**Background**

We build household appliances for a large manufacturer that sells them under its own name and reviews the supply contract every year. It wants a window cleaning robot for people who can't safely reach high panes, the outer faces of windows or tiled walls. The user sprays cleaner on by hand, sets the robot on the pane and starts it. We expect 30,000 a year. The manufacturer may move bought parts between vendors, so they should follow common standards where such standards exist.

**Goals**

- Travel and climb on upright wet glass and smooth tile at 4 m/min or more, with up to 0.3 kg of hanging cord.
- Loosen dried spots and wipe them off in the same pass.
- Work on framed windows and on panes with open edges, and notice both before harm is done.
- On mains power, resist a straight pull of at least three times its own weight.
- After a power cut, stay on the pane for at least 15 minutes.
- Let the user place it and take it off with one hand, and change its cloths without tools.

**Constraints**

- At most 280 mm wide, 300 mm long and 125 mm high, without the cord.
- At most 2.2 kg with cloths, without the cord.
- Supply: the existing 24 V, 3.75 A adapter. The robot draws 75 W in normal running.
- The given cord is 5.5 mm thick, with an aramid strain member and a two-pin plug. A safety tether loops onto it.
- Cord and tether together stretch at 10 N/mm. They must catch the robot after a free fall of 1 m without letting go of it.
- It takes a 100 N pull when it is lifted off the pane by hand.
- A corner takes 50 N when the robot drives into a window frame.
- Spray, damp air and dirty water reach the underside.

**Design reasoning**

## What the pane asks for

At the limits, robot and cord weigh 2.5 kg × 9.81 = 24.5 N. The pull-off target is 3 × 2.2 kg × 9.81 = 65 N.

In a 1 m fall, the energy balance 2.2 kg × 9.81 × (1 m + x) = ½ × 10 N/mm × x² gives x = 68 mm and a peak of 680 N. I design the cord's anchor for 700 N, which leaves only 3% in hand above people's heads.

Axes: x across, y ahead and z off the glass, from the fan's axis.

## Holding on, moving and scrubbing

| Choice | Taken | Alternative | Why the alternative loses |
|---|---|---|---|
| Hold | Fan, 3 kPa over a wide chamber | Pump at 20 kPa; a 65 mm cup gives 66 N | One tile joint under the sliding cup empties it |
| Hold | Fan | Magnets through the pane | Tile has no far side to reach |
| Travel | Two rubber tracks | Two turning cloth pads | The robot walks by pivoting on one pad at a time, so a straight scraper can't trail square to its path |
| Scrubbing | Cloth platform that moves sideways | Fixed front cloth | It rubs only at the travel speed of 83 mm/s; a 3 mm crank at 400 rpm adds up to 126 mm/s |
| Cloth mounting | Sprung plates | Plates fixed to the chassis | A cloth that is too thick lifts the belts off the glass |

The tracks stand 130 mm apart with the 75 mm fan housing between them. Their motors lie outboard and reach x = 114 mm, inside the frame's wall at 118 mm. The scrubber lies ahead, and the main board behind the fan.

## Sharing the suction between belts and cloths

A rubber lip seals the chassis to the floating pad plate. Its mean line encloses about 166 × 143 mm, so 3 kPa × 0.0235 m² gives 71 N, if the fan keeps up that pressure against the leaks, which a test must show.

Nine springs of 1.15 N press the pad plate and the scrubbing platform on the glass. Five edge plungers take about 0.7 N each. The belts keep 71 − 10.4 − 3.5 = 57 N, provided that the suction reaches under the cloth as far as the lip.

The plates float 1 mm each way. With the thickest cloth each spring gives 2.1 N, and the belts still keep about 48 N.

## Track drive

With a cloth friction of 1, a climb asks 24.5 + 14 = 38.5 N. Over two belts, at a pitch radius of 23.9 mm, that is 0.46 N·m each. The worm gear motors are rated at 0.7 N·m. Together they pull 2 × 0.7 / 0.0265 m = 53 N, with the lever cautiously taken to the tread. The wheels turn at 5,000 / 150 = 33.3 rpm, and the motors are rated for 35.

Each belt is a bought T5, 18 mm wide with 52 teeth, on two 30-tooth acetal wheels 55 mm apart. The fixed centres stretch it by 0.1%, so there is no tensioner. The wheels run on sintered bushes and steel axles, except at the outer end of each drive wheel, which sits on its motor's shaft. Since the belts pass through the chassis floor, which roofs the chamber, each unit sits in a closed housing on a foam gasket.

## Fan and backup

The 64 mm impeller runs at 25,000 rpm, a tip speed of 84 m/s. As a free ring its rim sees 1,530 kg/m³ × 84² = 11 MPa, which suits glass-filled PBT. The hub is worse off: its press fit, 0.04 mm on a 4 mm shaft, alone strains the bore by 1%. With speed, heat and creep added, this must be worked out before release, and the fit eased if it is too tight. At its rated torque the motor gives 0.015 N·m × 2,618 rad/s = 39 W, from an input of up to 50 W; in normal running it draws 1.6 A, or 38 W. A baffle turns the damp exhaust away from the main board, toward slots in the floor ahead.

On the battery, fan and controller draw 1.6 A: 0.75 × 0.7 Ah / 1.6 A = 20 minutes. At an estimated 2.2 kPa the suction is still 52 N. To stay put, belts and cloths then need a friction of 24.5 / (52 − 3.5) = 0.51 between them, which must be proved on wet glass too.

## Scrubber

The gear motor's 0.07 N·m on a 3 mm throw gives 23 N at mid-stroke. The platform's four springs press with 8.4 N at most, so even a friction of 1 leaves room. A ball bearing on the eccentric rolls in the yoke of an acetal carriage, which slides on two steel rods. The rear rod guides; the front one has play in its saddles, so that it can follow its bushes.

## Edges and window frames

Ball-tipped plungers at the four corners and the tail drop past an open edge and clear an optical switch. The tail plunger stands 31 mm behind the cloth's suction opening, which is 0.37 s of travel.

The corner plungers run inside free rollers. Each roller stands 1 mm outside the pod above it, so at the front and the sides it meets a window frame first; straight behind, the rear bumper itself does. Both bumpers slide 2.5 mm and switch at 1.3 mm.

## Catching a fall

A steel sleeve swaged on the cord has a 12 mm flange that bears on a 3 mm wall of the cover. On about 66 mm², 700 N is 11 MPa. Ribs behind and ahead carry the load into the cover, and six screws pass it to the chassis, at 117 N each if they share it evenly. A catch above a street needs twice the peak, 2 × 680 = 1,360 N, or 21 MPa and 227 N a screw. Across a post that is held at both ends, 41 mm apart, 227 N makes 227 × 41 / 2 = 4,650 N·mm, or about 50 MPa at its root. PC-ABS yields at about 55 MPa, so an uneven share is too much for it. Wall, ribs and screw posts must be worked out for 1,360 N, with an uneven share, and thickened where they fall short, at some cost in weight; the ribs behind must grow deeper instead, as the handle's screws leave them no room sideways.

## Pieces and how they are made

At 30,000 a year, moulding suits all the shaped plastics. It asks for 2.2 mm housing walls, 1.8 mm on many small pieces, 1° of draft on outer walls and 0.6° on ribs and bosses.

| Pieces | Material | Process |
|---|---|---|
| Chassis, handle, handle liner | PC-ABS | Injection moulding |
| Frame, cover, panel, trim, slider, bumpers, pad plate, platform, track shells, fan inlet, bridge, cord clamp, sensor holders, sleeves | ABS | Injection moulding |
| Button, light ring, lens | PC | Injection moulding |
| Wheels, flanges, rollers, plungers, eccentric, carriage | Acetal | Injection moulding |
| Impeller, shroud, fan cover | PBT-GF30 | Injection moulding; impeller and shroud welded |
| Scraper, pad seal | EPDM | Rubber moulding |
| Gaskets, battery pad | Foam | Die cutting |
| Cloths, hems, hook tapes | Fabric | Die cutting; hems sewn |
| Springs | Stainless steel 304 | Coiling |
| Four kinds of circuit board | FR4 | Board making, soldering and varnishing, with sockets, key, switches and suction sensor masked |

Motors, belts, bearing, bushes, rods, battery, switches, speaker and screws are bought.

## Leads, assembly and service

The cord enters the handle's rear foot through a square-necked grommet. Leads end in keyed plugs on the main board, and the three from the top have loops, so that it can be held open while they are plugged in.

1. Fit lens, gaskets and switch board to the chassis, then both finished track units and the fan.
2. Add the carriage, then the scrubber's motor on its bridge.
3. Fit switches, springs and bumpers, then main board and battery.
4. Set on the frame and the finished top, and drive six screws from below.
5. Add seal, springs, pad plate, platform and cloths.

The cloths pull off their hook tape. The six case screws are then reached through holes in tapes and plates.

## Check against the brief

| Target | Verdict |
|---|---|
| 30,000 a year | Met by the processes chosen |
| 280 × 300 × 125 mm | Met: 248 × 267 × 110 mm |
| 2.2 kg | Not shown yet: 2.0 kg leaves 0.2 kg for the stronger anchor, whose weight must still be worked out |
| 75 W in normal running | Missed while the battery charges: drives take 2.85 A × 24 V = 68.4 W, and charging at 0.3 A makes it 75.6 W before any electronics. Charging must pause while the robot drives; to be tested |
| 4 m/min climbing | Motors set for 5 m/min; grip probably too low on wet glass, to be tested there and on tile, whose joints also let air in |
| Three times its weight | To be tested: 71 N inside the seal against 59 N for the 2.0 kg robot, but the cloth's opening alone gives about 56 N, so the suction must reach some way under the cloth, or the opening must grow to 65 N / 3 kPa = 0.022 m² |
| 15 minutes without mains | 20 minutes worked out; to be tested |
| 1 m fall, 100 N pull, 50 N corner load | Fall missed: the screw posts fall short at 1,360 N, at which the stronger anchor is to be tested. Pull and corner load to be tested |
| Frames and open edges | Sensed at front and rear; stopping distance to be tested |
| Dried spots in one pass | To be tested |
| One-handed use, cloths without tools | Cloths met: hook and loop. Bridge handle for one hand; lifting off against the suction to be tested |
| Spray and damp | Main switch sealed, circuit boards varnished; to be tested |
| Standard bought parts | Met for bearing, cells and most screws; second sources for the motors and the treaded belts still to be found |

Weak spots:

- **Grip.** A climb needs a belt friction of 38.5 / 57 = 0.68. With the thickest cloth and a cloth friction of 1, it needs nearly 1. Wet glass decides this, and a smooth tread would be unlikely to reach either figure on it. So the tread has a groove across it over each tooth, 1.2 mm wide and 1 mm deep, which can take up a water film of 1.2 × 1 / 5 = 0.24 mm. Whether it then grips well enough must still be proved by a climb on wet glass with the thickest cloth and 0.3 kg of cord. More suction can't stand in for it: with that cloth, springs and plungers press with 9 × 2.1 + 3.5 = 22.4 N, and at a friction of only 0.5 the fan would have to make ((24.5 + 22.4) / 0.5 + 22.4) / 0.0235 m² = 4.9 kPa, which takes about twice its 38 W, with only 7 W left. If the treads reach no more than that 0.5, springs and plungers may press with only (0.5 × 71 − 24.5) / 1.5 = 7.3 N, so weaker springs must then be drawn, with a slicker cloth if need be.
- **Suction.** The robot drives only with its fan running. On a level floor without it, cloths and plungers carry most of the weight and the belts slip.
- **Supply.** With every drive at its current limit, the draw is 4.6 A, above the adapter's 3.75 A. So the controller reads the whole draw from a shunt on the main board and holds it at 3.6 A: it slows the scrubber first, then the tracks, and never the fan. With scrubber and charging stopped, the fan at its 2.1 A and 0.1 A for the electronics, each track still has 0.7 A, against 0.5 A in normal running.
- **Belts.** Without a tensioner, their tension depends on the moulded wheel centres. The stretch is only 0.1% × 260 mm = 0.26 mm, so the tolerances of belt and centres must be added up before release, and the idler's axle made adjustable if they use it up.

## Catch still to be drawn

The model that follows still has the 700 N anchor. Catch and grip both hold up its release: the anchor because a robot that breaks loose falls on whoever is below, the treads until the wet climb has proved them, because without grip it can't climb.

design.py (build123d, millimetres) builds the pieces and their assembly, and ends with product, the parts list, where each made piece names the folder of its shop programs. Its other words: bodies: what moves as one, the first standing still; joins: how the copies of a body hold; joints: a tree, each at 0 in the pose drawn; holds_by: the pair that keeps a setting, or hand, or load; lifted: off the floor for this move; stops: copies that meet at the end of a range; loops: pins that close a linkage; couples: gears, screws, belts and cables; followers: pushed along until they touch; rolls: how it runs on the floor; springs: their two ends; cables: drawn only; order: each copy with the way it comes from, and how far; show: about six seconds of the product at work; along: threaded on before the wire is fixed; bends: pressed aside as the other moves; yearly: how many are made in a year; spec: the ratings, loads, sizes and flows of such a product; drives: what moves each axis; tools: tool points with their payload. Part 1 of 4:

FILE: design.py
"""Corded window cleaning robot: a suction fan holds it on the pane, two rubber tracks move it, a platform scrubs ahead of a scraper.

z stands off the glass, +y is forward, and the origin lies on the fan's axis.
"""

import math

from build123d import *


# Mouldings
WALL = 2.2  # housing wall
THIN = 1.8  # wall of the small mouldings
RIB = 1.2  # at a rib's tip
DRAFT = 1  # outer walls
RIB_DRAFT = 0.6  # ribs, bosses and bores
SHUT_DRAFT = 5  # edges of windows in which the mould's halves shut on each other
CORNER_R, ROOT_R = 1, 0.5  # inside corners between walls, and at the roots of ribs and bosses
GAP = 0.3  # between mouldings that slide
LEAD_IN = 0.4  # chamfer at a bore's mouth
PRESS = 0.08  # interference of a moulded seat on a steel part
BOSS, PILOT, CLEAR, HEAD_ROOM = 6, 2.35, 3.3, 6.4  # for 2.9 tapping screws and M3
SMALL_BOSS, SMALL_PILOT, SMALL_CLEAR = 4.6, 1.75, 2.5  # for 2.2 tapping screws
WASHER_HEAD = 9  # of the screws that sliding pieces run under
FOAM, SQUEEZED = 2, 1.4  # gaskets, as cut and as fitted
PCB, THIN_PCB = 1.6, 1.2

# Outlines seen from above: half width, front, rear, front corner, shoulder and tail radius
FRAME = (120.5, 112.5, -138.5, 33, 75, 190)
FRONT_BUMPER = (120.5, 118.5, -138.5, 40, 75, 190)
REAR_BUMPER = (120.5, 112.5, -144, 33, 75, 190)
FLOOR = (116.5, 112, -135, 37, 72, 187)
PAD = (120.5, 62.5, -136, 4, 74, 188)
TRIM = (43.5, 85.5, -117.5, 14, 24, 80)

# Frame and cover
SKIRT_Z = 11  # lower edge of frame and bumpers
RIM_Z, RIM_R = 58, 9.5
COVER_INSET = 9.8
COVER_Z = RIM_Z - WALL  # the cover's edge lies on the frame's ledge
LEDGE_Z, LEDGE_INSET = 54, 27
CROWN_Z, PLATEAU_Z = 60.3, 63
COVE_FOOT, COVE_BASE, COVE_SLOPE, COVE_R = 6, 2.3, 35, 5
FRONT_SEAM = (48, 52, 47, 13)  # y at the skirt, y and z at the top, corner radius
REAR_SEAM = (-53, -67, 39.6, 6)
CASE_SCREWS = [(103, 45, 57.7), (52, 95, 57.7), (44, -111, 58.6)]  # x, y and where the boss meets the cover; mirrored
POST_Z, POST_D, CUP_D = 43, 10, 10.4  # chassis posts meet the frame's cups
POST_SPIGOT, POST_WEB = (7.6, 1.4), 3  # each post's top enters a skirt under its cup
HOLD_DOWN_GAP = 0.2  # between the frame's ribs and the bumpers
FRONT_HOLD_DOWNS, REAR_HOLD_DOWNS = [(92, 94, 92, 101, True)], [(103, -81, 103, -87, True), (0, -122, 0, -129)]  # beside each edge sensor

# Panel, handle and button
PANEL_Z, PANEL_T = 66, 1.7
TRIM_W, TRIM_LIP = 2.4, 3
TOP_Z = 110
HANDLE_W, HANDLE_DRAFT, HANDLE_EDGE_R = 34, 1.5, 2.2
HANDLE = (-117, -86, 46, 71, TOP_Z, 15, 15)  # y of rear foot, rear top, front top and front foot; height; corner radii
ARCH = (-95, -76, 19, 23, 98.5, 12, 17)  # the finger opening, likewise
HANDLE_SCREWS = [(8, 58, 84), (8.5, -103, 81.5)]  # x, y and top of the hole
HANDLE_PEGS, HANDLE_PEG_D = [(0, 58), (9, -109.3)], 3  # line up handle, panel and cover
HANDLE_SLOT = 1.2  # the front peg locates; the rear pegs and screws have this much more room lengthwise
PANEL_GATE, PANEL_GATE_D = (0, 33), 4.5  # its vestige stands in a hole of the liner
LINER_NOSE_Y = 67  # the liner's gate lies on this face, clear of the handle's sloping wall
GRIP_RIB = (6, -68, 6)  # x and both ends of the ribs that pass the fingers' pull to the handle's roof
GRIP_FLANGE = (12.4, 5)  # inner face and height of the flanges that make the arch a channel
BUTTON_Y, BUTTON_W, BUTTON_R, BUTTON_PROUD = 23, 19.2, 4.8, 0.3
RING_W, RING_FLANGE, RING_Z, BUTTON_FLANGE = 22, 25, 106, 1.2
KEY_H, KEY_BODY = 4.8, (6, 3.1)  # soft key, 5 high when free, so that it holds the button up
KEY_TRAVEL = KEY_H - KEY_BODY[1]  # it closes after 1.1; its silicone takes the rest, until the button lands on its body
BUTTON_POST = 4.4
BUTTON_BOARD, BUTTON_BOARD_Y, BUTTON_BOARD_Z = (24, 31), 28, 99.4
BUTTON_SCREW = (8, 39.5)
LEAD_SLOT, LEAD_SLOT_Y = (14, 7), 44  # passes the button lead's plug
SPEAKER_AT, SPEAKER_Z = (-21.5, -83), 63.5
SOUND_HOLE, SOUND_RING = 1.5, 3.6

# Cord
CORD_D, CORD_Z = 5.5, 75
CORD_SLOPE = math.atan2(HANDLE[1] - HANDLE[0], TOP_Z - PANEL_Z)  # the handle's rear face leans forward by this
CORD_Y = HANDLE[0] + (CORD_Z - PANEL_Z) * math.tan(CORD_SLOPE)
GROMMET_D, GROMMET_NECK, GROMMET_LIP = 13, 9, 2
CORD_SLOT, CORD_SLOT_Y = (6.4, 12), -102.5
CLAMP_Y, CLAMP_Z, CLAMP_SCREW_X, CLAMP_T = -77.8, 54, 7.2, 3.5
CORD_STOP, CORD_STOP_FLANGE, CORD_SWAGE = (7.5, 10), (12, 1.5), 0.4  # swaged on the cord and its aramid strain member
ANCHOR_Y, ANCHOR_T, ANCHOR_Z = -83, 3, 48.5  # the cover's wall that takes the tether's fall from that flange
BUTTRESS = (4.4, -109, 50)  # x, rear end and lower edge of the two ribs behind it
SPINE_Y, CROSS_RIB, SPINE_Z = -22, (40, -69), 56.5  # ribs that spread that load over the plateau
PLUG_D, PLUG_L = 16, 42  # two-pin DC plug with a screw cap

# Chassis
FLOOR_Z = 13
FLOOR_TOP = FLOOR_Z + WALL
LOW_Z = 8  # underside of grille and motor wells
GRILLE_D, CONE_D = 65, 76
GRILLE_PITCH, GRILLE_HOLE, GRILLE_REACH, GRILLE_BLANK = 4, 2.6, 30.6, 1
SEAL, SEAL_RIB, SEAL_Z = (79, 40, -95, 6, 16), 1.7, 11  # half width, front, rear, front and rear radius of the lip seal's rib
SEAL_COLLAR, SEAL_LIP, SEAL_SLOPE, SEAL_BENT = 1.6, 1.1, 47, 0.6  # the lip leans outward, so that the suction shuts it; drawn free, into the plate
WELL_X, WELL_L = (85, 115.6), 90  # under each track motor
VENT, VENT_AT, VENT_PITCH, VENTS = (3, 16), (48, 60), 7, 8
SWITCH_AT, SWITCH_WINDOW, SWITCH_COLLAR_Z = (-32, -54), (20, 36), 17
SWITCH_BOX, SWITCH_BOX_R = (27, 41), 4.5
SLIDER, SLIDER_Z, SLIDER_RIDGE = (19.2, 31.4), 14.5, (9, 2.7)
SLIDER_WING, SLIDER_WING_Z = (23, 22, 1.4), SWITCH_COLLAR_Z + 0.1
SWITCH_PIN_HOLE = 1.6
LENS_AT, LENS_D, LENS_FLANGE = (30, -62.5), 10.5, 13
PORT_AT, PORT_HOLE, PORT_HOLES = (30, -49), 1.3, [(3, 0), (-3, 0), (0, 2), (0, -2)]
PORT_D = 12.4  # chimney round the pressure sensor
SWITCH_BOARD_Z = 27.5  # its parts hang down from here
SWITCH_BOARD = [(-46, -33), (-23, -33), (-12, -41.5), (39, -41.5), (39, -84), (-46, -84)]
SWITCH_BOARD_SCREWS = [(-13, -47), (-32, -80), (18, -47), (34, -79)]
MAIN_BOARD, MAIN_BOARD_Y, MAIN_BOARD_Z = (94, 79), -64.5, 41
MAIN_FRONT_SCREW, MAIN_REAR_SCREW = (42, -29), (38, -99)
BATTERY, BATTERY_AT, BATTERY_RIB_Z = (52, 29, 29), (-51, 57.5), 30  # four 14500 cells
BATTERY_PAD = (40, 14, 4)

# Pad plate, scraper and cloths
CLOTH_T, TAPE_T, PLATE_T, HEM, CLOTH_INSET = 3, 1, 2, 4, 1
WIPE = 0.5  # the glass squeezes the cloths by this; they are drawn that far into their tapes
PLATE_Z = CLOTH_T + TAPE_T
PLATE_TOP, PLATE_RIM_Z = PLATE_Z + PLATE_T, 9.6
OPENING = (83, 25, -86, 5, 31)  # half width, front, rear, front and rear radius
PAD_NOTCH_R, TAIL_NOTCH_R = 15, 10.5
FRONT_NICK, REAR_NICK, REAR_NICK_X = (26, 10, 7), (22, 14), 35
PAD_SCREWS = [(91, 56.5), (76, -109.8), (0, 56.5)]
SCRAPER_L, SCRAPER_Y, SCRAPER_T, SCRAPER_Z = 220, 64.6, 2.4, 8
SCRAPER_BACK, SCRAPER_LIP, SCRAPER_SLANT = 3, (1.3, 0.7), 20  # height of the back; the trailing lip at its root and its edge
SCRAPER_BENT = 0.8  # the glass folds the lip by this, with about 3 N; drawn free, that far up into its groove
SCRAPER_TABS, SCRAPER_TAB, SCRAPER_PITCH, SCRAPER_BARB = 6, 14, 40, (0.7, 1.5)
PLATFORM, PLATFORM_NOTCH, PLATFORM_RIM_Z = (113, 68.5, 116.5), (80, 86, 18), 9
PLATFORM_RIB_Y, PLATFORM_RIB_Z = 73, 11.5

# Pad plate and platform float on springs, so that the belts keep their share of the suction whatever the cloths' thickness
FLOAT, FLOAT_WEB_Z, FLOAT_WEB_T = 1, 9, 1.5  # travel each way; the web that floats on a post
FLOAT_SPRING = (9.7, 0.7, 6, 7.2)  # outside, wire, fitted and free length: 1.15 N, and stiff enough to keep the robot level in a climb
FLOAT_STEP_D, TOWER_D, FLOAT_CUP = 8, 12.6, (10.4, 13.4)
TOWER_TOP = FLOAT_WEB_Z + FLOAT_WEB_T
FLOAT_TIP_Z, FLOAT_SEAT_Z = FLOAT_WEB_Z - FLOAT, TOWER_TOP + FLOAT_SPRING[2]

# Tracks; in a unit's own frame x runs along the belt, y up from the axles and z outboard
TRACK_X, TRACK_Y, AXLE_Z = 65, -24.5, 26.5
BELT_W, BELT_PITCH, WHEEL_TEETH, SPAN_TEETH = 18, 5, 30, 11
TRAVEL_SPEED = 5000  # mm a minute; a belt runs at the speed of its pitch line
AXLE_X = BELT_PITCH * SPAN_TEETH / 2
WHEEL_R = BELT_PITCH * WHEEL_TEETH / math.tau - 0.42  # tip circle of a T5 wheel
BELT_TOOTH, WHEEL_GROOVE = (2.65, 1.8, 1.2), (3.1, 1.8, 1.9)  # T5: base, tip, height
TREAD_GROOVE = (1.2, 1)  # width and depth; one across the tread over each tooth drains the water
BELT_STRETCH = 0.04  # the fixed centres stretch the belt by 0.1%; it is drawn this far into the wheels
WHEEL_W, WHEEL_BORE, FLANGE_D, FLANGE_DISH_D = 19, 39, 49.4, 31
HUB_D, HUB_Z, NECK_D, FLANGE_SCREW_R = 13, 11, 13, 12.5
AXLE_D, AXLE_FROM, IDLE_AXLE_L, STUB_AXLE_L = 5, -16.5, 32, 24  # both axles slip into their sockets and are shut in at their ends
AXLE_SOCKET = AXLE_D + 0.05
WHEEL_BUSH, WHEEL_SEAT = (5, 9, 5), 8  # the seat is the straight length that grips both flats of the motor's shaft
SHELL_IN, SHELL_OUT, SHELL_R = 12, 14, 29.5
SHELL_TOE = (2, 0.2)  # height of the toes that lean the open foot's edges, and how far they stand in at the joint
SHELL_LAP = (1, 1.5)  # step in the joint, which locates the halves and shuts it against the vacuum
GEARBOX_PILOT = (12, 0.8)
SHELL_FOOT = FLOOR_TOP + SQUEEZED - AXLE_Z
SHELL_EAR, SOCKET_D = (49.6, 22.1), 9
LUG_X, LUG_Z, LUG_SEAT_Z, LUG_T, LUG_L = 61.5, 8, 22.5, 3, 10
TIE_W, TIE_Z, TIE_RIB = 17, MAIN_BOARD_Z - PLATE_T, (8, 1.4)  # the inner shell's tab under the main board's front screw; holds the floor up against the suction
TRACK_OPENING, TRACK_RIM = (24, 108), 2
TRACK_GASKET_W = 4
DIVIDER = (2.2, 18, 9)  # between the wheels: thickness, reach below the axles, reach across the belt
GEARBOX, GEARBOX_END, GEARBOX_Z, GEARBOX_HOLES = (46, 32, 25), 14.5, 23, (33, 18)
TRACK_MOTOR, ENCODER = (27.7, 38), (20, 8)
TRACK_SHAFT = (8, 6, 14, 12)  # diameter, across its two flats, length, length of the flats

# Fan
FAN_SEAT_Z, FAN_SEAT_D, FAN_GASKET = 16.7, 64.6, (60, 73)
FAN_D, FAN_Z, FAN_TOP = 75, FAN_SEAT_Z + 0.6 * FOAM, 32.5
FAN_FRONT_SCREW, FAN_REAR_SCREW = (36, 24), (42, -10)
FAN_EYE, IMPELLER_D, IMPELLER_Z, IMPELLER_T = 24, 64, 29.5, 1.5
BALANCE_RING = (3, 0.6)  # on the impeller's back
GATE_RING = (8.5, 16)  # round the shaft's collar; keeps the gate's vestige off both clamped faces of the hub
SHROUD_Z = FAN_Z + THIN + GAP
BLADES, BLADE_H, BLADE_T, BLADE_SWEEP, BLADE_SUNK = 9, 6, 1.2, 75, 0.5
WELD_GROOVE = 0.9  # narrower than a blade's tip, for an ultrasonic shear joint
FAN_SLOTS, FAN_SLOT, FAN_SLOT_PITCH = 6, (5, 15, 32.5), 40  # width, length, radius; all lie ahead of the baffle
VANE_R, VANE_STUB = 34.4, 2.5  # circle of the guide vanes, and height of the short one behind the baffle
BAFFLE_Y, BAFFLE_T, BAFFLE_Z = (-23.5, 12), 1.4, 50  # turns the damp exhaust away from the main board, toward the vents
FAN_MOTOR, FAN_MOTOR_Z, FAN_MOTOR_HOLES = (36, 21), 37.5, 25
COOLING_D, COOLING_HOLE = 4, (6, 10.5)  # the impeller's back draws air down through the motor
SMALL_SHAFT = (4, 3.5)  # fan and scrubber motor: diameter, across the flat
FAN_SHAFT_L, MOTOR_PILOT = 14.5, 12  # to the end of the impeller's hub
FAN_COLLAR_D, FAN_THREAD = 7, (3, 5.5)  # a lock nut draws the hub against the shaft's collar

# Scrubber drive
THROW, CAM_W, CAM_FLANGE_D = 3, 6.5, 14
CAM_BEARING, CAM_RACE_D = (12, 21, 5), 14.9  # ball bearing 6801
CRANK_Y, CRANK_Z = 89.5, 39  # the gear motor's face and axis
SCRUB_MOTOR, SCRUB_HOLES, SCRUB_SHAFT_L = (22, 18, 32), 17, 12  # diameter, gearbox, motor
CLIP, SHAFT_STUB = (3.2, 7, 0.6), 1.6  # E-clip DIN 6799 ahead of the eccentric: groove, outside, thickness
ROD_D, ROD_L, ROD_Y, ROD_Z = 4, 88, (81, 104), 22.5
ROD_PLAY = (0.04, 0.6)  # in the saddles: the rear rod guides, the front one follows its bushes
ROD_BUSH, BUSH_SHOULDER = (4, 8, 8), 1.5
CARRIAGE, CARRIAGE_Z, CARRIAGE_POSTS = (64, 35), FLOAT_SEAT_Z, [(18, 82), (18, 102)]
SADDLE_X, BRIDGE_SCREW_Y, BRIDGE_T, BRIDGE_TOP = 40, (86.4, 97.5), 2.5, 50
BRIDGE_PEG_Y, BRIDGE_PEG_D = 108.5, 1.8
BRIDGE_SLOT = 0.8  # the right peg locates; the holes of the left foot have this much more room across the robot
BRIDGE_Z = ROD_Z + ROD_D / 2

# Bumpers and edge sensors
BUMP, SEAM_GAP = 2.5, 0.6  # a bumper's travel
BUMPER_EDGE_R, FRONT_BAND, REAR_BAND = 4, 12.5, 13
FRONT_WALL, FRONT_RECESS, RECESS_SEAM = 3.5, 1.5, (61, 65, 37, 7)
FRONT_LIP = (86, 14)  # half length and depth of the lip that stiffens the front band
FRONT_TOP, REAR_TOP = FRONT_SEAM[2] - SEAM_GAP, REAR_SEAM[2] - SEAM_GAP
FRONT_POD, REAR_POD, TAIL_Y = (109.5, 108.5), (112, -89), -131
FRONT_DOME, REAR_DOME = (13.5, 19.4, 39), (11, 14.8, 36.5)  # radius, foot, tip; each lies 1 inside its roller
REAR_DOME_T = 1.5
FRONT_ROLLER, REAR_ROLLER, ROLLER_Z = (29, 19), (24, 14.4), 3  # diameter, top
FRONT_SHELF, REAR_SHELF, TAIL_SHELF = (79.5, 67), (52, -90, 85, -77), (12, -107)
FRONT_GUIDE, REAR_GUIDE, GUIDE_D, GUIDE_FOOT_D = (86, 76), (80, -98), 6, 9
FRONT_SPRING, REAR_SPRING = (101, 77), (27, -127)  # where each bears on its bumper's tab
BUMPER_SPRING = (6, 0.5, 13, 15.5)  # outside, wire, fitted and free length
SPRING_TAB, SPRING_LIP_X = (2.8, 2, 8), 2.1  # a bumper's tab passes between two lips that keep the spring in its trough
STRIKER, RAMP = (4, 2), (1.2, 1.7)  # tabs and strikers end in ramps, which push springs and levers aside as a bumper goes on
FRONT_STRIKER, REAR_STRIKER, STRIKER_Z = (75, 110.2, 115.2), (68, -121.7, -129.2), 21  # x, face and root; near the guides, so that a push on one side trips its switch
MICROSWITCH_Z, MICROSWITCH_RELIEF = 23, 3  # seat of a bump switch, and the plain mouth of its screw's hole
PLUNGER_D, PLUNGER_OUT, PLUNGER_IN = 11, 2.2, 0.8  # right out, the ball still rides back up over a pane's edge
PLUNGER_BORE, PLUNGER_FLOOR, PLUNGER_COLLAR, FLAG_D, FLAG_TOP = 8, 3.5, (12.3, 1.5), 2, 25.7
PLUNGER_FLAT = 5.6  # from the axis; keeps the gate's vestige on the collar off the sleeve
SLEEVE_D, SLEEVE_Z, SLEEVE_LIP = 15, 2.6, (16.4, 5)
HOLDER_Z, HOLDER_T, HOLDER_D, SOCKET_Z = 20, 2, 18, 14.7
PLUNGER_STOP_Z = HOLDER_Z - PLUNGER_IN - PLUNGER_COLLAR[1] - PLUNGER_OUT
SENSOR_SCREW, SENSOR_BOARD_Z = (19, 7), 29
SENSOR_RIB_Y, SENSOR_HEEL = 5.5, 22  # ribs of holder and bumper that take a knock on a roller
SENSOR_BOARD = [(-3.5, 4.5), (10, 4.5), (15, 10), (23.5, 10)]  # half of its outline
OPTO = (2.6, 5.5, 4.8, 3, 3.6)  # slotted optical switch: length, width, height, gap, depth of the gap
PLUNGER_SPRING = (7, 0.45, HOLDER_Z - PLUNGER_FLOOR, 23)  # outside, wire, fitted and free length

# Bump switch, as sold
BUMP_SWITCH_L = 19.8  # case length
BUMP_SWITCH_H = 10.2  # case height
BUMP_SWITCH_T = 6.4  # case thickness
BUMP_SWITCH_BELOW = 2.9  # mounting holes above the case's foot
BUMP_SWITCH_PITCH = 9.5  # between the mounting holes
BUMP_SWITCH_HOLE = 2.35  # mounting hole
BUMP_SWITCH_PX = -2.5  # plunger from the middle, along x
BUMP_SWITCH_PD = 2  # plunger diameter
BUMP_SWITCH_TX = [-8, 0.8, 8]  # terminals along x
BUMP_SWITCH_TERM_W = 3.2  # terminal width
BUMP_SWITCH_TERM_L = 6.4  # terminal length
BUMP_SWITCH_TERM_T = 0.5  # terminal thickness
BUMP_SWITCH_EYE = 1.6  # hole in the terminal, 0 for none
BUMP_SWITCH_HINGE = (-8.6, 7.6)  # the lever's hinge
BUMP_SWITCH_REACH = 16  # lever's length from its hinge
BUMP_SWITCH_LIFT = 9.4  # lever's slope at rest
BUMP_SWITCH_SWING = 9.2  # most that the lever turns; beyond that its leaf bends
BUMP_SWITCH_WIDE = 3.6  # lever width
BUMP_SWITCH_TIP = (7.2, 10.4)  # lever's tip at rest; it switches 1.3 lower, at half of the bumper's travel

# Main switch, as sold
MAIN_SWITCH_L = 12.7  # body length along the travel
MAIN_SWITCH_W = 6.9  # body width
MAIN_SWITCH_H = 8  # body height, along the lever
MAIN_SWITCH_TURN = 0  # 0: lever up from the board, 90: lever level with the board
MAIN_SWITCH_MID = 4.0  # height of the body's middle above the board
MAIN_SWITCH_LEVER = 4  # how far the lever stands out
MAIN_SWITCH_LEVER_X = 4  # lever size along the travel
MAIN_SWITCH_LEVER_Y = 3  # lever size across
MAIN_SWITCH_TRAVEL = 4  # travel from one position to the next
MAIN_SWITCH_WAYS = 2  # positions
MAIN_SWITCH_PINS = [[-4.7, 0], [0, 0], [4.7, 0]]  # pins' places on the board, x and y
MAIN_SWITCH_PEGS = []  # x of the frame's solder legs, if it has them
MAIN_SWITCH_PIN = 1.2  # pin width

# Loudspeaker, as sold
SPEAKER_D = 20  # outside diameter
SPEAKER_H = 4  # depth over all
SPEAKER_RIM = 1.6  # width of the gasket on the rim
SPEAKER_RIM_H = 0.5  # gasket thickness
SPEAKER_TRAY = 2  # basket depth, rim to floor
SPEAKER_FLOOR = 14.6  # diameter of the basket's floor
SPEAKER_CUP = 10  # magnet cup diameter
SPEAKER_VENT = 1.6  # vents in the floor

STANDING = (Align.CENTER, Align.CENTER, Align.MIN)
HANGING = (Align.CENTER, Align.CENTER, Align.MAX)
CUT = Mode.SUBTRACT
ORIGIN = [(0, 0)]


# Features that the mouldings share


def paired(*places):
    """Places with their mirror images across the centre line."""
    return [(side * x, y) for x, y, *_ in places for side in ((1, -1) if x else (1,))]


def lean(height, draft=RIB_DRAFT):
    return abs(height) * math.tan(math.radians(draft))


def plan(outline, inset=0):
    """A D-shaped outline: straight front and sides, two shoulders and a tail arc."""
    half, front, rear, corner, shoulder, tail = outline
    shoulder_y = rear + tail - math.sqrt((tail - shoulder) ** 2 - (half - shoulder) ** 2)
    reach = (tail - inset) / (tail - shoulder)
    x, y = (half - shoulder) * reach, rear + tail + (shoulder_y - rear - tail) * reach
    half, front = half - inset, front - inset
    with BuildSketch() as sketch:
        with BuildLine():
            Polyline((half, shoulder_y), (half, front), (-half, front), (-half, shoulder_y))
            RadiusArc((-half, shoulder_y), (-x, y), inset - shoulder)
            RadiusArc((-x, y), (x, y), inset - tail)
            RadiusArc((x, y), (half, shoulder_y), inset - shoulder)
        make_face()
        fillet(sketch.vertices().group_by(Axis.Y)[-1], max(corner - inset, 1))
    return sketch.sketch


def window(outline, inset=0):
    """A rectangle with one radius at its front corners and another at its rear ones."""
    half, front, rear, front_r, rear_r = outline
    with BuildSketch() as sketch:
        with Locations((0, (front + rear) / 2)):
            Rectangle(2 * (half - inset), front - rear - 2 * inset)
        fillet(sketch.vertices().group_by(Axis.Y)[-1], front_r - inset)
        fillet(sketch.vertices().group_by(Axis.Y)[0], rear_r - inset)
    return sketch.sketch


def oblong(at, width, length, radius=0):
    with BuildSketch() as sketch:
        with Locations(at):
            RectangleRounded(width, length, radius) if radius else Rectangle(width, length)
    return sketch.sketch


def between(x0, y0, x1, y1, radius=0):
    return oblong(((x0 + x1) / 2, (y0 + y1) / 2), abs(x1 - x0), abs(y1 - y0), radius)


def tapered(sketch, z0, z1, draft=RIB_DRAFT, edge_r=0):
    """The sketch at z0, narrowing toward z1, where its edge may be rounded."""
    with BuildPart() as prism:
        extrude(sketch, amount=abs(z1 - z0), dir=(0, 0, 1), taper=draft)
        if edge_r:
            fillet(prism.faces().sort_by(Axis.Z)[-1].edges(), edge_r)
    solid = prism.solid() if z1 > z0 else prism.solid().mirror(Plane.XY)
    return solid.moved(Location((0, 0, z0)))


def slab(sketch, z0, z1):
    return tapered(sketch, z0, z1, 0)


def bosses(places, d, root, tip, mode=Mode.ADD, draft=RIB_DRAFT):
    """Drafted round bosses, or bores, that are d across at their tip."""
    radii = [d / 2 + lean(tip - root, draft), d / 2][:: 1 if tip > root else -1]
    with Locations(*[(x, y, min(root, tip)) for x, y in places]):
        Cone(*radii, abs(tip - root), align=STANDING, mode=mode)


def rounds(places, d, z0, z1, mode=Mode.ADD):
    with Locations(*[(x, y, min(z0, z1)) for x, y in places]):
        Cylinder(d / 2, abs(z1 - z0), align=STANDING, mode=mode)


def holes(places, d, z0, z1):
    rounds(places, d, z0, z1, CUT)


def slots(places, d, longer, turn, z0, z1):
    """Holes that are longer one way, to take up the scatter of two mouldings' shrinkage."""
    with BuildSketch() as sketch:
        SlotCenterToCenter(longer, d, rotation=turn)
    with Locations(*places):
        add(slab(sketch.sketch, z0, z1), mode=CUT)


def roots(body, z, way):
    """The inside corners where walls, ribs and bosses stand on the level z, toward way, 1 or -1."""
    faces = body.faces()
    level = faces.filter_by(Plane.XY).filter_by(lambda face: abs(face.center().Z - z) < 0.01 and way * face.normal_at().Z > 0)
    standing = set(faces.filter_by(lambda face: way * (face.center().Z - z) > ROOT_R).edges())
    return level.edges().filter_by(lambda edge: edge in standing)


def pilots(places, d, mouth, end):
    """Cored holes that are d across at their mouth and narrow toward their end."""
    bosses(places, d - 2 * lean(end - mouth), mouth, end, CUT)


def lead_in(places, d, mouth, way, size=LEAD_IN):
    """Chamfers the mouths of bores that run from there toward way, 1 or -1."""
    bosses(places, d, mouth, mouth + way * size, CUT, 45)


def ribs(lines, root, tip, thickness=RIB):
    """Drafted ribs from (x0, y0) to (x1, y1), and their mirror images if a line ends in True."""
    grow, solids = 2 * lean(tip - root), []
    for x0, y0, x1, y1, *both in lines:
        rib = tapered(oblong((0, 0), math.hypot(x1 - x0, y1 - y0) + grow, thickness + grow), root, tip)
        for side in (1, -1) if both else (1,):
            solids.append(rib.moved(Location((side * (x0 + x1) / 2, (y0 + y1) / 2), math.degrees(math.atan2(y1 - y0, side * (x1 - x0))))))
    add(solids)


def d_shape(d, across, tight=0):
    """A shaft's section, with its flat toward +x."""
    with BuildSketch() as sketch:
        Circle((d - tight) / 2)
        with Locations((across - tight / 2, 0)):
            Rectangle(d, d, mode=CUT)
    return sketch.sketch


def two_flats(d, across, tight=0):
    """A shaft's section, with flats toward +x and -x."""
    with BuildSketch() as sketch:
        Circle((d - tight) / 2)
        Rectangle(across - tight, d, mode=Mode.INTERSECT)
    return sketch.sketch


def float_posts(places):
    """Stepped posts that hang from their springs' seat; a tower's web floats between the step and a screw's washer."""
    bosses(places, FLOAT_STEP_D, FLOAT_SEAT_Z, TOWER_TOP + FLOAT)
    bosses(places, BOSS, TOWER_TOP + FLOAT, FLOAT_TIP_Z)
    pilots(places, PILOT, FLOAT_TIP_Z, FLOAT_SEAT_Z + PLATE_T)


# Frame, cover, panel and handle


def beyond_seam(seam, way, shift=0, drop=0):
    """All that lies below a bumper's seam and ahead of it (way 1) or behind it (way -1)."""
    foot_y, top_y, top_z, radius = seam
    foot_y, top_y, end_y = foot_y + way * shift, top_y + way * shift, way * 200
    with BuildPart() as room:
        with BuildSketch(Plane.YZ) as side:
            with BuildLine():
                Polyline((foot_y, 0), (foot_y, SKIRT_Z - 1), (top_y, top_z - drop), (end_y, top_z - drop), (end_y, 0), close=True)
            make_face()
            fillet(side.vertices().sort_by_distance((top_y, top_z))[0], radius)
        extrude(amount=200, both=True)
    return room.part


def make_frame():
    screws, skirt = paired(*CASE_SCREWS), POST_Z - POST_SPIGOT[1] + 0.2
    with BuildPart() as frame:
        add(tapered(plan(FRAME), SKIRT_Z, RIM_Z, DRAFT, RIM_R))
        add(tapered(plan(FRAME, WALL), SKIRT_Z, LEDGE_Z, DRAFT, RIM_R - 2 * WALL), mode=CUT)
        add(slab(plan(FRAME, COVER_INSET - GAP), COVER_Z, RIM_Z + 1), mode=CUT)
        add(slab(plan(FRAME, LEDGE_INSET), LEDGE_Z - 1, RIM_Z), mode=CUT)
        add([beyond_seam(FRONT_SEAM, 1), beyond_seam(REAR_SEAM, -1)], mode=CUT)
        for lines, top in ((FRONT_HOLD_DOWNS, FRONT_TOP), (REAR_HOLD_DOWNS, REAR_TOP)):  # keep the plungers' springs from tipping the bumpers
            ribs(lines, LEDGE_Z + 0.5, top + HOLD_DOWN_GAP)
        bosses(screws, CUP_D, COVER_Z, skirt)  # cups that take the cover's bosses
        bosses(screws, POST_SPIGOT[0] + 0.2, skirt, POST_Z, CUT, 5 * DRAFT)
        bosses(screws, BOSS + 2 * GAP, COVER_Z, POST_Z + PLATE_T, CUT)
        lead_in(screws, BOSS + 2 * GAP, COVER_Z, -1, 0.7)
        holes(screws, CLEAR, POST_Z, COVER_Z)
    return frame.part


def handle_holes(z0, z1):
    """For the handle's pegs and screws: round under its front foot, slotted under its rear one."""
    (front_screw, rear_screw), (front_peg, rear_peg) = HANDLE_SCREWS, HANDLE_PEGS
    holes(paired(front_screw, front_peg), CLEAR, z0, z1)
    slots(paired(rear_screw, rear_peg), CLEAR, HANDLE_SLOT, 90, z0, z1)


def crown(depth):
    """The cover's form, from its edge over the crown and the cove to the plateau, at a depth under its face."""
    edge = plan(FRAME, COVER_INSET + depth)
    with BuildPart() as form:
        add(tapered(plan(TRIM, depth / 2 - COVE_BASE), CROWN_Z - depth, PLATEAU_Z - depth, COVE_SLOPE))
        loft([edge.moved(Pos(0, 0, RIM_Z - depth)), plan(TRIM, depth / 2 - COVE_FOOT).moved(Pos(0, 0, CROWN_Z - depth))], ruled=True)
        land = form.faces().filter_by(Plane.XY).sort_by(Axis.Z)[-2]
        fillet(land.inner_wires()[0].edges(), COVE_R + depth / 2)
        add(slab(edge, COVER_Z - depth, RIM_Z - depth))
    return form.part


def make_cover():
    screws, clamp, under = paired(*CASE_SCREWS), paired((CLAMP_SCREW_X, CLAMP_Y)), PLATEAU_Z - WALL
    wall_y, wall_half, notch_r = ANCHOR_Y - ANCHOR_T / 2, CLAMP_SCREW_X + 1, (CORD_D + GAP) / 2
    x, y = BATTERY_AT
    pad_z = FLOOR_TOP + BATTERY[2] + BATTERY_PAD[2] * SQUEEZED / FOAM
    with BuildPart() as cover:
        add(crown(0))
        add(crown(WALL), mode=CUT)
        for screw in CASE_SCREWS:
            bosses(paired(screw), BOSS, screw[2], POST_Z + PLATE_T)
        pilots(screws, PILOT, POST_Z + PLATE_T, COVER_Z)
        ribs([(x - 16, y + s * 4, x + 3, y + s * 4) for s in (1, -1)], RIM_Z + 0.5, pad_z)  # press on the battery's pad
        ribs([(-CLAMP_SCREW_X, CLAMP_Y, CLAMP_SCREW_X, CLAMP_Y)], under + 0.5, CLAMP_Z, THIN)  # upper jaw of the cord clamp
        bosses(clamp, BOSS, under + 0.5, CLAMP_Z)
        pilots(clamp, PILOT, CLAMP_Z, under + 0.5)
        with Locations((0, CLAMP_Y, CLAMP_Z)):
            Cylinder(CORD_STOP[0] / 2, BOSS, rotation=(90, 0, 0), mode=CUT)
        ribs([(-wall_half, wall_y, wall_half, wall_y)], under + 0.5, ANCHOR_Z, ANCHOR_T - 2 * lean(under - ANCHOR_Z))
        ribs([(CLAMP_SCREW_X, CLAMP_Y - BOSS / 2 + 0.5, CLAMP_SCREW_X, wall_y, True)], under + 0.5, CLAMP_Z + 0.5)
        ribs([(BUTTRESS[0], wall_y, *BUTTRESS[:2], True)], under + 0.5, BUTTRESS[2], THIN)
        ribs([(CLAMP_SCREW_X, CLAMP_Y + BOSS / 2 - 0.5, CLAMP_SCREW_X, SPINE_Y, True), (-CROSS_RIB[0], CROSS_RIB[1], *CROSS_RIB)], under + 0.5, SPINE_Z, ANCHOR_T)
        bosses([SPEAKER_AT], SPEAKER_D + 4 + 2 * THIN, under + 0.5, SPINE_Z)
        with BuildSketch(Plane.XZ.offset(-wall_y)) as notch:
            with Locations((0, CLAMP_Z)):
                Circle(notch_r)
                Polygon((-notch_r, 0), (-notch_r - 0.1, ANCHOR_Z - CLAMP_Z), (notch_r + 0.1, ANCHOR_Z - CLAMP_Z), (notch_r, 0), align=None)
        extrude(notch.sketch, amount=ANCHOR_T / 2 + 0.1, both=True, mode=CUT)
        handle_holes(under, PLATEAU_Z)
        bosses([SPEAKER_AT], SPEAKER_D + 4, SPINE_Z, PLATEAU_Z, CUT)
        add(slab(oblong((0, CORD_SLOT_Y + 3), CORD_SLOT[0], CORD_SLOT[1] + 6, 3), under, PLATEAU_Z), mode=CUT)
        add(slab(oblong((0, LEAD_SLOT_Y), *LEAD_SLOT, 2), under, PLATEAU_Z), mode=CUT)
    return cover.part


def make_trim():
    with BuildPart() as trim:
        add(tapered(plan(TRIM), PLATEAU_Z, PANEL_Z, 3 * DRAFT, 1.2))
        add(slab(plan(TRIM, TRIM_W), PANEL_Z - PANEL_T, PANEL_Z), mode=CUT)
        add(slab(plan(TRIM, TRIM_W + TRIM_LIP), PLATEAU_Z, PANEL_Z), mode=CUT)  # leaves the lip that the panel traps
    return trim.part


def make_panel():
    screws, under = paired(*HANDLE_SCREWS), PANEL_Z - PANEL_T
    with BuildPart() as panel:
        add(slab(plan(TRIM, TRIM_W + 0.1), under, PANEL_Z))
        rounds(screws, BOSS + 1, PLATEAU_Z, under)
        bosses([SPEAKER_AT], SPEAKER_D + 3, under, SPEAKER_Z - 1.2, draft=DRAFT)  # ring that locates the speaker
        holes([SPEAKER_AT], SPEAKER_D + 0.4, SPEAKER_Z - 1.2, SPEAKER_Z)
        holes([SPEAKER_AT], SPEAKER_D - 2 * SPEAKER_RIM, SPEAKER_Z, under)
        ribs([(25, -60, 25, 65, True), (0, -85, 0, 30)], under, PLATEAU_Z)
        handle_holes(PLATEAU_Z, PANEL_Z)
        with Locations((*SPEAKER_AT, under)):
            Cylinder(SOUND_HOLE / 2, PANEL_T, align=STANDING, mode=CUT)
            with PolarLocations(SOUND_RING, 6):
                Cylinder(SOUND_HOLE / 2, PANEL_T, align=STANDING, mode=CUT)
        add(slab(oblong((0, CORD_SLOT_Y), *CORD_SLOT, 3), PLATEAU_Z, PANEL_Z), mode=CUT)
        add(slab(oblong((0, LEAD_SLOT_Y), *LEAD_SLOT, 2), PLATEAU_Z, PANEL_Z), mode=CUT)
    return panel.part


def bridge_shape(profile, inset=0, width=4 * HANDLE_W):
    """A trapezoid on the panel with rounded top corners, drawn out across the handle."""
    rear_foot, rear_top, front_top, front_foot, top, rear_r, front_r = profile
    rear, front = (rear_top - rear_foot) / (top - PANEL_Z), (front_foot - front_top) / (top - PANEL_Z)
    y0, y1, rise = rear_foot + inset * math.hypot(1, rear), front_foot - inset * math.hypot(1, front), top - inset - PANEL_Z
    with BuildPart() as shape:
        with BuildSketch(Plane.YZ) as side:
            Polygon((y0, PANEL_Z), (y1, PANEL_Z), (y1 - front * rise, top - inset), (y0 + rear * rise, top - inset), align=None)
            rear_corner, front_corner = side.vertices().group_by(Axis.Y)[-1].sort_by(Axis.X)
            fillet(rear_corner, rear_r - inset)
            fillet(side.vertices().sort_by_distance(front_corner)[0], front_r - inset)
        extrude(amount=width / 2, both=True)
    return shape.part


def handle_form(inset):
    with BuildPart() as form:
        add(bridge_shape(HANDLE, inset))
        add(tapered(oblong((0, 0), HANDLE_W - 2 * inset, 300), PANEL_Z, TOP_Z + 1, HANDLE_DRAFT), mode=Mode.INTERSECT)
        sides = form.faces().sort_by(Axis.X)
        edges = [e for face in (sides[0], sides[-1]) for e in face.edges() if e.center().Z > PANEL_Z + 1]
        fillet(edges, max(HANDLE_EDGE_R - inset, 0.6))
    return form.part


CORD_PLANE = Plane((0, CORD_Y, CORD_Z), x_dir=(1, 0, 0), z_dir=(0, -math.cos(CORD_SLOPE), math.sin(CORD_SLOPE)))


def grommet_neck(grow=0):
    """Square, so that the grommet can't turn and both mould halves can form its hole."""
    return slab(oblong((0, 0), GROMMET_NECK + grow, GROMMET_NECK + grow, 2.8), -WALL, 0)


def make_handle():
    board, seat = paired(BUTTON_SCREW), BUTTON_BOARD_Z + PCB
    with BuildPart() as inner:
        add(handle_form(WALL))
        for x, y, top in HANDLE_SCREWS:
            bosses(paired((x, y)), BOSS, top + 10, PANEL_Z + PLATE_T, CUT)
        bosses(board, SMALL_BOSS, TOP_Z, seat, CUT)
    with BuildPart() as handle:
        add(handle_form(0))
        add(inner.part, mode=CUT)
        add(bridge_shape(ARCH), mode=CUT)
        for x, y, top in HANDLE_SCREWS:
            pilots(paired((x, y)), PILOT, PANEL_Z + PLATE_T, top)
        pilots(board, SMALL_PILOT, seat, TOP_Z - WALL)
        add(slab(oblong((0, BUTTON_Y), RING_W + 0.2, RING_W + 0.2, BUTTON_R + 1.5), TOP_Z - WALL - 1, TOP_Z), mode=CUT)
        add(grommet_neck().moved(CORD_PLANE.location), mode=CUT)
    return handle.part


def make_handle_liner():
    """Closes the handle from below: the arch under the fingers and the floors of both feet."""
    (rib_x, rib_rear, rib_front), pegs, peg_z = GRIP_RIB, paired(*HANDLE_PEGS), PLATEAU_Z - WALL + 0.6
    (flange_x, flange_h), flange_top = GRIP_FLANGE, ARCH[4] + PLATE_T + GRIP_FLANGE[1]
    with BuildPart() as liner:
        add(bridge_shape(ARCH, -PLATE_T - flange_h))
        add(tapered(oblong((0, 0), 2 * flange_x, 300), flange_top, PANEL_Z), mode=CUT)
        add(bridge_shape(ARCH, -PLATE_T))
        add(slab(between(-HANDLE_W / 2, HANDLE[0], HANDLE_W / 2, LINER_NOSE_Y), PANEL_Z, PANEL_Z + PLATE_T))
        ribs([(7, BUTTON_Y - 9, 7, BUTTON_Y - 3.5, True)], ARCH[4] - 14, BUTTON_BOARD_Z - 0.2, THIN)  # back the button board under a hard press
        ribs([(rib_x, rib_rear, rib_x, rib_front, True)], ARCH[4] - 4, TOP_Z - WALL, THIN - 0.3)
        add(bridge_shape(ARCH), mode=CUT)
        fillet(liner.edges().filter_by(lambda edge: abs(edge.center().X) < flange_x).filter_by(Edge.is_interior), ROOT_R)
        add(handle_form(WALL + 0.15), mode=Mode.INTERSECT)
        bosses(pegs, HANDLE_PEG_D, PANEL_Z, peg_z)
        bosses(pegs, HANDLE_PEG_D - 1, peg_z, peg_z - 0.5, draft=45)
        holes(paired(*HANDLE_SCREWS), CLEAR, PANEL_Z, PANEL_Z + PLATE_T)
        holes([PANEL_GATE], PANEL_GATE_D + 2.5, PANEL_Z, PANEL_Z + PLATE_T)
        add(slab(oblong((0, LEAD_SLOT_Y), *LEAD_SLOT, 2), PANEL_Z, PANEL_Z + PLATE_T), mode=CUT)
        add(slab(between(-4.8, HANDLE[0], 4.8, CORD_SLOT_Y + 3.5, 2), PANEL_Z, PANEL_Z + PLATE_T), mode=CUT)
    return liner.part


def make_light_ring():
    with BuildPart() as ring:
        add(tapered(oblong((0, 0), RING_FLANGE, RING_FLANGE, BUTTON_R + 2), RING_Z, TOP_Z - WALL, DRAFT))
        add(tapered(oblong((0, 0), RING_W, RING_W, BUTTON_R + 1.4), TOP_Z - WALL, TOP_Z, DRAFT))
        add(tapered(oblong((0, 0), BUTTON_W + 0.5, BUTTON_W + 0.5, BUTTON_R + 0.25), RING_Z, TOP_Z), mode=CUT)
    return ring.part


def make_button():
    top, foot, key_top, half = TOP_Z + BUTTON_PROUD, RING_Z - BUTTON_FLANGE, BUTTON_BOARD_Z + PCB + KEY_H, BUTTON_POST / 2
    with BuildPart() as button:
        add(slab(oblong((0, 0), RING_W, RING_W, BUTTON_R + 1.4), foot, RING_Z))
        add(tapered(oblong((0, 0), BUTTON_W, BUTTON_W, BUTTON_R), RING_Z, top, edge_r=0.8))
        add(tapered(oblong((0, 0), BUTTON_W - 3, BUTTON_W - 3, BUTTON_R - 1.5), foot, top - THIN), mode=CUT)
        ribs([(-half, 0, half, 0), (0, -half, 0, half)], top - THIN, key_top)  # a cross presses the key and stops on its body
    return button.part


def make_cord_clamp():
    """Holds the cord's sleeve up in the cover's anchor."""
    screws, radius = paired((CLAMP_SCREW_X, 0)), CORD_STOP[0] / 2
    with BuildPart() as clamp:
        add(tapered(oblong((0, 0), 2 * CLAMP_SCREW_X + BOSS + 1, BOSS + 1, 3), 0, -CLAMP_T))
        add(tapered(oblong((0, 0), CORD_STOP[0] + 0.9, BOSS + 0.6), -CLAMP_T, -radius - 1.5))
        Cylinder(radius - 0.03, 2 * BOSS, rotation=(90, 0, 0), mode=CUT)
        holes(screws, CLEAR, -CLAMP_T, 0)
    return clamp.part


# Bumpers

FRONT_SENSORS = [Location((FRONT_POD[0], FRONT_POD[1]), -135), Location((-FRONT_POD[0], FRONT_POD[1]), -45)]
REAR_SENSORS = [Location((REAR_POD[0], REAR_POD[1]), 180), Location((-REAR_POD[0], REAR_POD[1]), 0), Location((0, TAIL_Y), 90)]
SENSORS = FRONT_SENSORS + REAR_SENSORS  # x of each points inboard along its holder


def sensor_screws(units):
    x, y = SENSOR_SCREW
    return [tuple((unit * Pos(x, side * y)).position)[:2] for unit in units for side in (1, -1)]


def domes(units, dome, inset=0):
    """Bullet-shaped pods over the rollers."""
    radius, foot, tip = dome
    with BuildPart() as pod:
        with BuildSketch(Plane.XZ):
            with Locations((0, foot)):
                Ellipse(radius - inset, tip - foot - inset)
                Rectangle(tip, tip, align=Align.MIN, mode=Mode.INTERSECT)
        revolve(axis=Axis.Z)
    return [pod.solid().moved(unit) for unit in units]


def roller_rooms(units, roller, dome, draft=RIB_DRAFT):
    with BuildPart() as room:
        bosses(ORIGIN, roller[0] + 1, SKIRT_Z, dome[1], draft=draft)
    return [room.solid().moved(unit) for unit in units]


def bumper_room(seam, way):
    """The frame's cut-out for a bumper, less the bumper's travel and the gap."""
    return beyond_seam(seam, way, BUMP + SEAM_GAP, SEAM_GAP - 0.1)


def ramped_tabs(x, face_y, way, width, thickness, root, tip):
    """A pair of tabs that hang behind a face, with a ramp at that face's lower end."""
    depth, height = RAMP
    with BuildPart() as tabs:
        ribs([(x - width / 2, face_y + way * thickness / 2, x + width / 2, face_y + way * thickness / 2, True)], root, tip, thickness)
        with BuildSketch(Plane.YZ):
            with Locations((face_y, tip)):
                Polygon((way * depth, 0), (-way * depth, 2 * height), (-way * depth, 0), align=None)
        extrude(amount=x + width, both=True, mode=CUT)
    return tabs.part


def bumper_fittings(way, top, units, reach, guide, spring, striker):
    """What hangs under a bumper's shelf: sensor bosses, spring tabs and switch strikers; and the slots that it slides by."""
    under, (x, y), (striker_x, face_y, wall_y) = top - WALL, spring, striker
    bosses(sensor_screws(units), SMALL_BOSS, under + 0.5, SENSOR_BOARD_Z)
    ends = [[tuple((unit * Pos(along, side * SENSOR_RIB_Y)).position)[:2] for along in (reach, SENSOR_HEEL)] for unit in units for side in (1, -1)]
    ribs([(*outer, *inner) for outer, inner in ends], under + 0.5, SENSOR_BOARD_Z)
    pilots(sensor_screws(units), SMALL_PILOT, SENSOR_BOARD_Z, under)
    add(ramped_tabs(x, y + way * 0.1, way, *SPRING_TAB[:2], under + 0.5, under - SPRING_TAB[2]))
    add(ramped_tabs(striker_x, face_y, way, *STRIKER, under + 0.5, STRIKER_Z))
    ribs([(striker_x, face_y + way * (STRIKER[1] - 0.3), striker_x, wall_y, True)], under + 0.5, STRIKER_Z)
    with BuildSketch(Plane.XY.offset(under)) as guides:
        with Locations(*paired((guide[0], guide[1] + way * BUMP / 2))):
            SlotCenterToCenter(BUMP - GAP, GUIDE_D + GAP, rotation=90)
    extrude(guides.sketch, amount=WALL, mode=CUT)

def make_front_bumper():
    under = FRONT_TOP - WALL
    with BuildPart() as recess:
        add(beyond_seam(RECESS_SEAM, 1))
        add(tapered(plan(FRONT_BUMPER, FRONT_RECESS), SKIRT_Z, FRONT_TOP, DRAFT), mode=CUT)
    with BuildSketch() as opening:
        add(plan(FRONT_BUMPER, FRONT_BAND))
        add(between(-FRAME[0] + FRONT_WALL + 3, 0, FRAME[0] - FRONT_WALL - 3, FRONT_SHELF[1]))
        add([between(side * FRONT_SHELF[0], FRONT_SHELF[1], side * 130, 130) for side in (1, -1)], mode=CUT)
        fillet(opening.vertices().group_by(Axis.Y)[-1], FRONT_BAND)
    with BuildPart() as bumper:
        add(tapered(plan(FRONT_BUMPER), SKIRT_Z, FRONT_TOP, DRAFT, BUMPER_EDGE_R))
        add(recess.part, mode=CUT)
        add(domes(FRONT_SENSORS, FRONT_DOME))
        add(tapered(plan(FRONT_BUMPER, FRONT_WALL), SKIRT_Z, under, DRAFT, 1), mode=CUT)
        add(domes(FRONT_SENSORS, FRONT_DOME, THIN), mode=CUT)
        add(roller_rooms(FRONT_SENSORS, FRONT_ROLLER, FRONT_DOME), mode=CUT)
        add(bumper_room(FRONT_SEAM, 1), mode=Mode.INTERSECT)
        lip_y = FRONT_BUMPER[1] - FRONT_BAND + WALL / 2 + lean(FRONT_LIP[1]) + 0.1
        ribs([(-FRONT_LIP[0], lip_y, FRONT_LIP[0], lip_y)], under + 0.5, under - FRONT_LIP[1], WALL)
        fillet(roots(bumper, under, -1).filter_by(lambda edge: abs(edge.center().Y - lip_y) < WALL and abs(edge.center().X) < FRONT_LIP[0] + 1), CORNER_R)
        add(slab(opening.sketch, under - 1.5, FRONT_TOP), mode=CUT)
        bumper_fittings(1, FRONT_TOP, FRONT_SENSORS, 5, FRONT_GUIDE, FRONT_SPRING, FRONT_STRIKER)
    return bumper.part


def make_rear_bumper():
    under, pods = REAR_TOP - WALL, REAR_SENSORS[:2]
    inner_x, inner_y, outer_x, outer_y = REAR_SHELF
    with BuildSketch() as opening:
        add(plan(REAR_BUMPER, REAR_BAND))
        add(between(-FRAME[0] + FRONT_WALL + 4, 0, FRAME[0] - FRONT_WALL - 4, outer_y))
        add([between(side * inner_x, inner_y, side * 130, -150) for side in (1, -1)], mode=CUT)
        add([between(side * outer_x, outer_y, side * 130, -150) for side in (1, -1)], mode=CUT)
        add(between(-TAIL_SHELF[0], TAIL_SHELF[1], TAIL_SHELF[0], -150, 3), mode=CUT)
        add(between(-REAR_SPRING[0] - 5, REAR_SPRING[1] + 11, REAR_SPRING[0] + 5, -150, 3), mode=CUT)
        fillet(opening.vertices().sort_by(Axis.Y)[:4], 5)  # where the shelves leave the band
    with BuildPart() as bumper:
        add(tapered(plan(REAR_BUMPER), SKIRT_Z, REAR_TOP, DRAFT, BUMPER_EDGE_R))
        add(domes(pods, REAR_DOME))
        add(tapered(plan(REAR_BUMPER, WALL), SKIRT_Z, under, DRAFT, BUMPER_EDGE_R - WALL), mode=CUT)
        add(domes(pods, REAR_DOME, REAR_DOME_T), mode=CUT)
        add(roller_rooms(pods, REAR_ROLLER, REAR_DOME, SHUT_DRAFT), mode=CUT)
        add(bumper_room(REAR_SEAM, -1), mode=Mode.INTERSECT)
        add(slab(opening.sketch, under - 1.5, REAR_TOP), mode=CUT)
        bumper_fittings(-1, REAR_TOP, REAR_SENSORS, 6.5, REAR_GUIDE, REAR_SPRING, REAR_STRIKER)
    return bumper.part


# Edge sensors and side rollers


def make_plunger():
    """Ball-tipped thimble; its stem is the flag in the optical switch."""
    collar_d, collar_t = PLUNGER_COLLAR
    top = HOLDER_Z - PLUNGER_IN
    ball = PLUNGER_D / 2 - lean(top - collar_t - PLUNGER_D / 2)
    with BuildPart() as plunger:
        with BuildSketch(Plane.XZ):
            with BuildLine():
                RadiusArc((ball, ball), (0, 0), ball)
                Polyline((ball, ball), (PLUNGER_D / 2, top - collar_t), (collar_d / 2, top - collar_t), (collar_d / 2, top), (0, top), (0, 0))
            make_face()
        revolve(axis=Axis.Z)
        add(slab(between(PLUNGER_FLAT, -collar_d, collar_d, collar_d), top - collar_t, top), mode=CUT)
        bosses(ORIGIN, PLUNGER_BORE - 2 * lean(top - PLUNGER_FLOOR), top, PLUNGER_FLOOR, CUT)
        lead_in(ORIGIN, PLUNGER_BORE, top, -1)
        bosses(ORIGIN, FLAG_D, PLUNGER_FLOOR, FLAG_TOP)
    return plunger.part


def make_sleeve():
    """Guides the plunger inside and is the roller's journal outside."""
    lip_d, lip_z = SLEEVE_LIP
    with BuildPart() as sleeve:
        rounds(ORIGIN, lip_d, SLEEVE_Z, lip_z)
        chamfer(sleeve.edges().group_by(Axis.Z)[0], 0.6)
        bosses(ORIGIN, SLEEVE_D - 0.1, lip_z, HOLDER_Z)
        bosses(ORIGIN, PLUNGER_D + GAP, SLEEVE_Z, PLUNGER_STOP_Z, CUT)
        bosses(ORIGIN, PLUNGER_COLLAR[0] + GAP, HOLDER_Z, PLUNGER_STOP_Z, CUT)
        lead_in(ORIGIN, PLUNGER_D + 2 * GAP, SLEEVE_Z, 1, 0.7)
    return sleeve.part


def make_sensor_holder():
    x, y = SENSOR_SCREW
    screws, top = [(x, y), (x, -y)], HOLDER_Z + HOLDER_T
    with BuildPart() as holder:
        with BuildSketch(Plane.XY.offset(HOLDER_Z)):
            add(between(0, -SENSOR_RIB_Y - 1, x, SENSOR_RIB_Y + 1))
            add(oblong((x, 0), 7, 2 * y + 6, 3))
        extrude(amount=HOLDER_T)
        bosses(ORIGIN, HOLDER_D - 2 * lean(HOLDER_T, 12), HOLDER_Z, top, draft=12)  # follows the pod
        bosses(ORIGIN, HOLDER_D - 2 * lean(HOLDER_Z - SOCKET_Z), HOLDER_Z, SOCKET_Z)
        bosses(ORIGIN, SLEEVE_D, SOCKET_Z, HOLDER_Z, CUT)
        lead_in(ORIGIN, SLEEVE_D, SOCKET_Z, 1, 0.3)
        rounds(ORIGIN, PLUNGER_SPRING[0] - 1.4, HOLDER_Z - 1.5, HOLDER_Z)  # the spring's seat
        bosses(screws, SMALL_BOSS + 0.4, top, SENSOR_BOARD_Z - THIN_PCB, draft=DRAFT)
        ribs([(0, side * SENSOR_RIB_Y, SENSOR_HEEL, side * SENSOR_RIB_Y) for side in (1, -1)], top, SENSOR_BOARD_Z - THIN_PCB)
        bosses(screws, SMALL_CLEAR - 0.1, SENSOR_BOARD_Z - THIN_PCB, HOLDER_Z, CUT, DRAFT)
        holes(ORIGIN, FLAG_D + 0.9, SOCKET_Z, top)
    return holder.part


def roller_bore():
    lip_d, lip_z = SLEEVE_LIP
    bosses(ORIGIN, SLEEVE_D + GAP, lip_z, REAR_ROLLER[1], CUT, DRAFT)
    bosses(ORIGIN, lip_d + 1, ROLLER_Z, lip_z + 0.1, CUT, 3 * DRAFT)


def make_rear_roller():
    d, top = REAR_ROLLER
    with BuildPart() as roller:
        bosses(ORIGIN, d - 2 * lean(top - ROLLER_Z), top, ROLLER_Z)
        fillet(roller.edges().filter_by(GeomType.CIRCLE).group_by(Axis.Z)[0], 0.8)
        roller_bore()
    return roller.part


def make_front_roller():
    d, top = FRONT_ROLLER
    hub_top, rim = REAR_ROLLER[1], d - 2 * THIN - 0.4
    with BuildPart() as roller:
        bosses(ORIGIN, d - 2 * lean(top - ROLLER_Z), top, ROLLER_Z)
        fillet(roller.edges().filter_by(GeomType.CIRCLE).group_by(Axis.Z)[0], 0.8)
        bosses(ORIGIN, rim, top, hub_top, CUT)
        bosses(ORIGIN, rim, ROLLER_Z, hub_top - WALL, CUT)
        bosses(ORIGIN, SLEEVE_LIP[0] + 4.4, hub_top - WALL, ROLLER_Z)
        roller_bore()
    return roller.part


# Pad plate, scraper, scrubbing platform and cloths


def pad_notches(grow=0):
    """Room for the rear rollers and the tail sensor as their bumper moves."""
    x, y = REAR_POD[0], REAR_POD[1] + BUMP / 2
    r, tail = PAD_NOTCH_R + grow, TAIL_NOTCH_R + grow
    sides = [between(side * (x - r), y - r, side * (x + 3 * r), y + r, r - 0.5) for side in (1, -1)]
    return [*sides, between(-tail, TAIL_Y + BUMP / 2 + tail, tail, TAIL_Y - 3 * tail, tail - 0.5)]


def pad_form(inset, z0, z1):
    with BuildPart() as form:
        add(tapered(plan(PAD, inset), z0, z1, DRAFT))
        add([tapered(notch, z1, z0, DRAFT) for notch in pad_notches(inset)], mode=CUT)
    return form.part


def float_towers(places, play):
    """Hollow bosses whose webs slide on the posts; a spring bears on each, and the screw's washer lies inside."""
    bosses(places, TOWER_D, PLATE_TOP, TOWER_TOP)
    bosses(places, WASHER_HEAD + play + 0.2, PLATE_Z, FLOAT_WEB_Z, CUT)
    holes(places, BOSS + play, PLATE_Z, TOWER_TOP)
    lead_in(places, BOSS + play, TOWER_TOP, -1, 0.3)


PAD_ACCESS, PLATFORM_ACCESS = paired(*CASE_SCREWS[::2]), paired(CASE_SCREWS[1])  # a driver reaches the case screws through these
SCRAPER_TAB_X = [(k - (SCRAPER_TABS - 1) / 2) * SCRAPER_PITCH for k in range(SCRAPER_TABS)]


def make_pad_plate():
    groove = SCRAPER_T + 0.3
    with BuildPart() as plate:
        add(pad_form(0, PLATE_Z, PLATE_RIM_Z))
        add(pad_form(THIN, PLATE_RIM_Z, PLATE_TOP), mode=CUT)
        add(tapered(between(-SCRAPER_L / 2 - 2, PAD[1] - 1, SCRAPER_L / 2 + 2, SCRAPER_Y + 2.8), PLATE_Z, PLATE_RIM_Z, DRAFT))
        add(tapered(oblong((0, SCRAPER_Y), SCRAPER_L + 0.6, groove), PLATE_Z, SCRAPER_Z), mode=CUT)
        add([slab(oblong((x, SCRAPER_Y), SCRAPER_TAB + 0.2, groove - 0.1), SCRAPER_Z - 1, PLATE_RIM_Z) for x in SCRAPER_TAB_X], mode=CUT)
        add(slab(window(OPENING), PLATE_Z, PLATE_TOP), mode=CUT)
        float_towers(PAD_SCREWS[2:], 2 * GAP)  # the middle post locates the plate
        float_towers(paired(*PAD_SCREWS[:2]), 3 * GAP)
        holes(PAD_ACCESS, HEAD_ROOM, PLATE_Z, PLATE_TOP)
    return plate.part
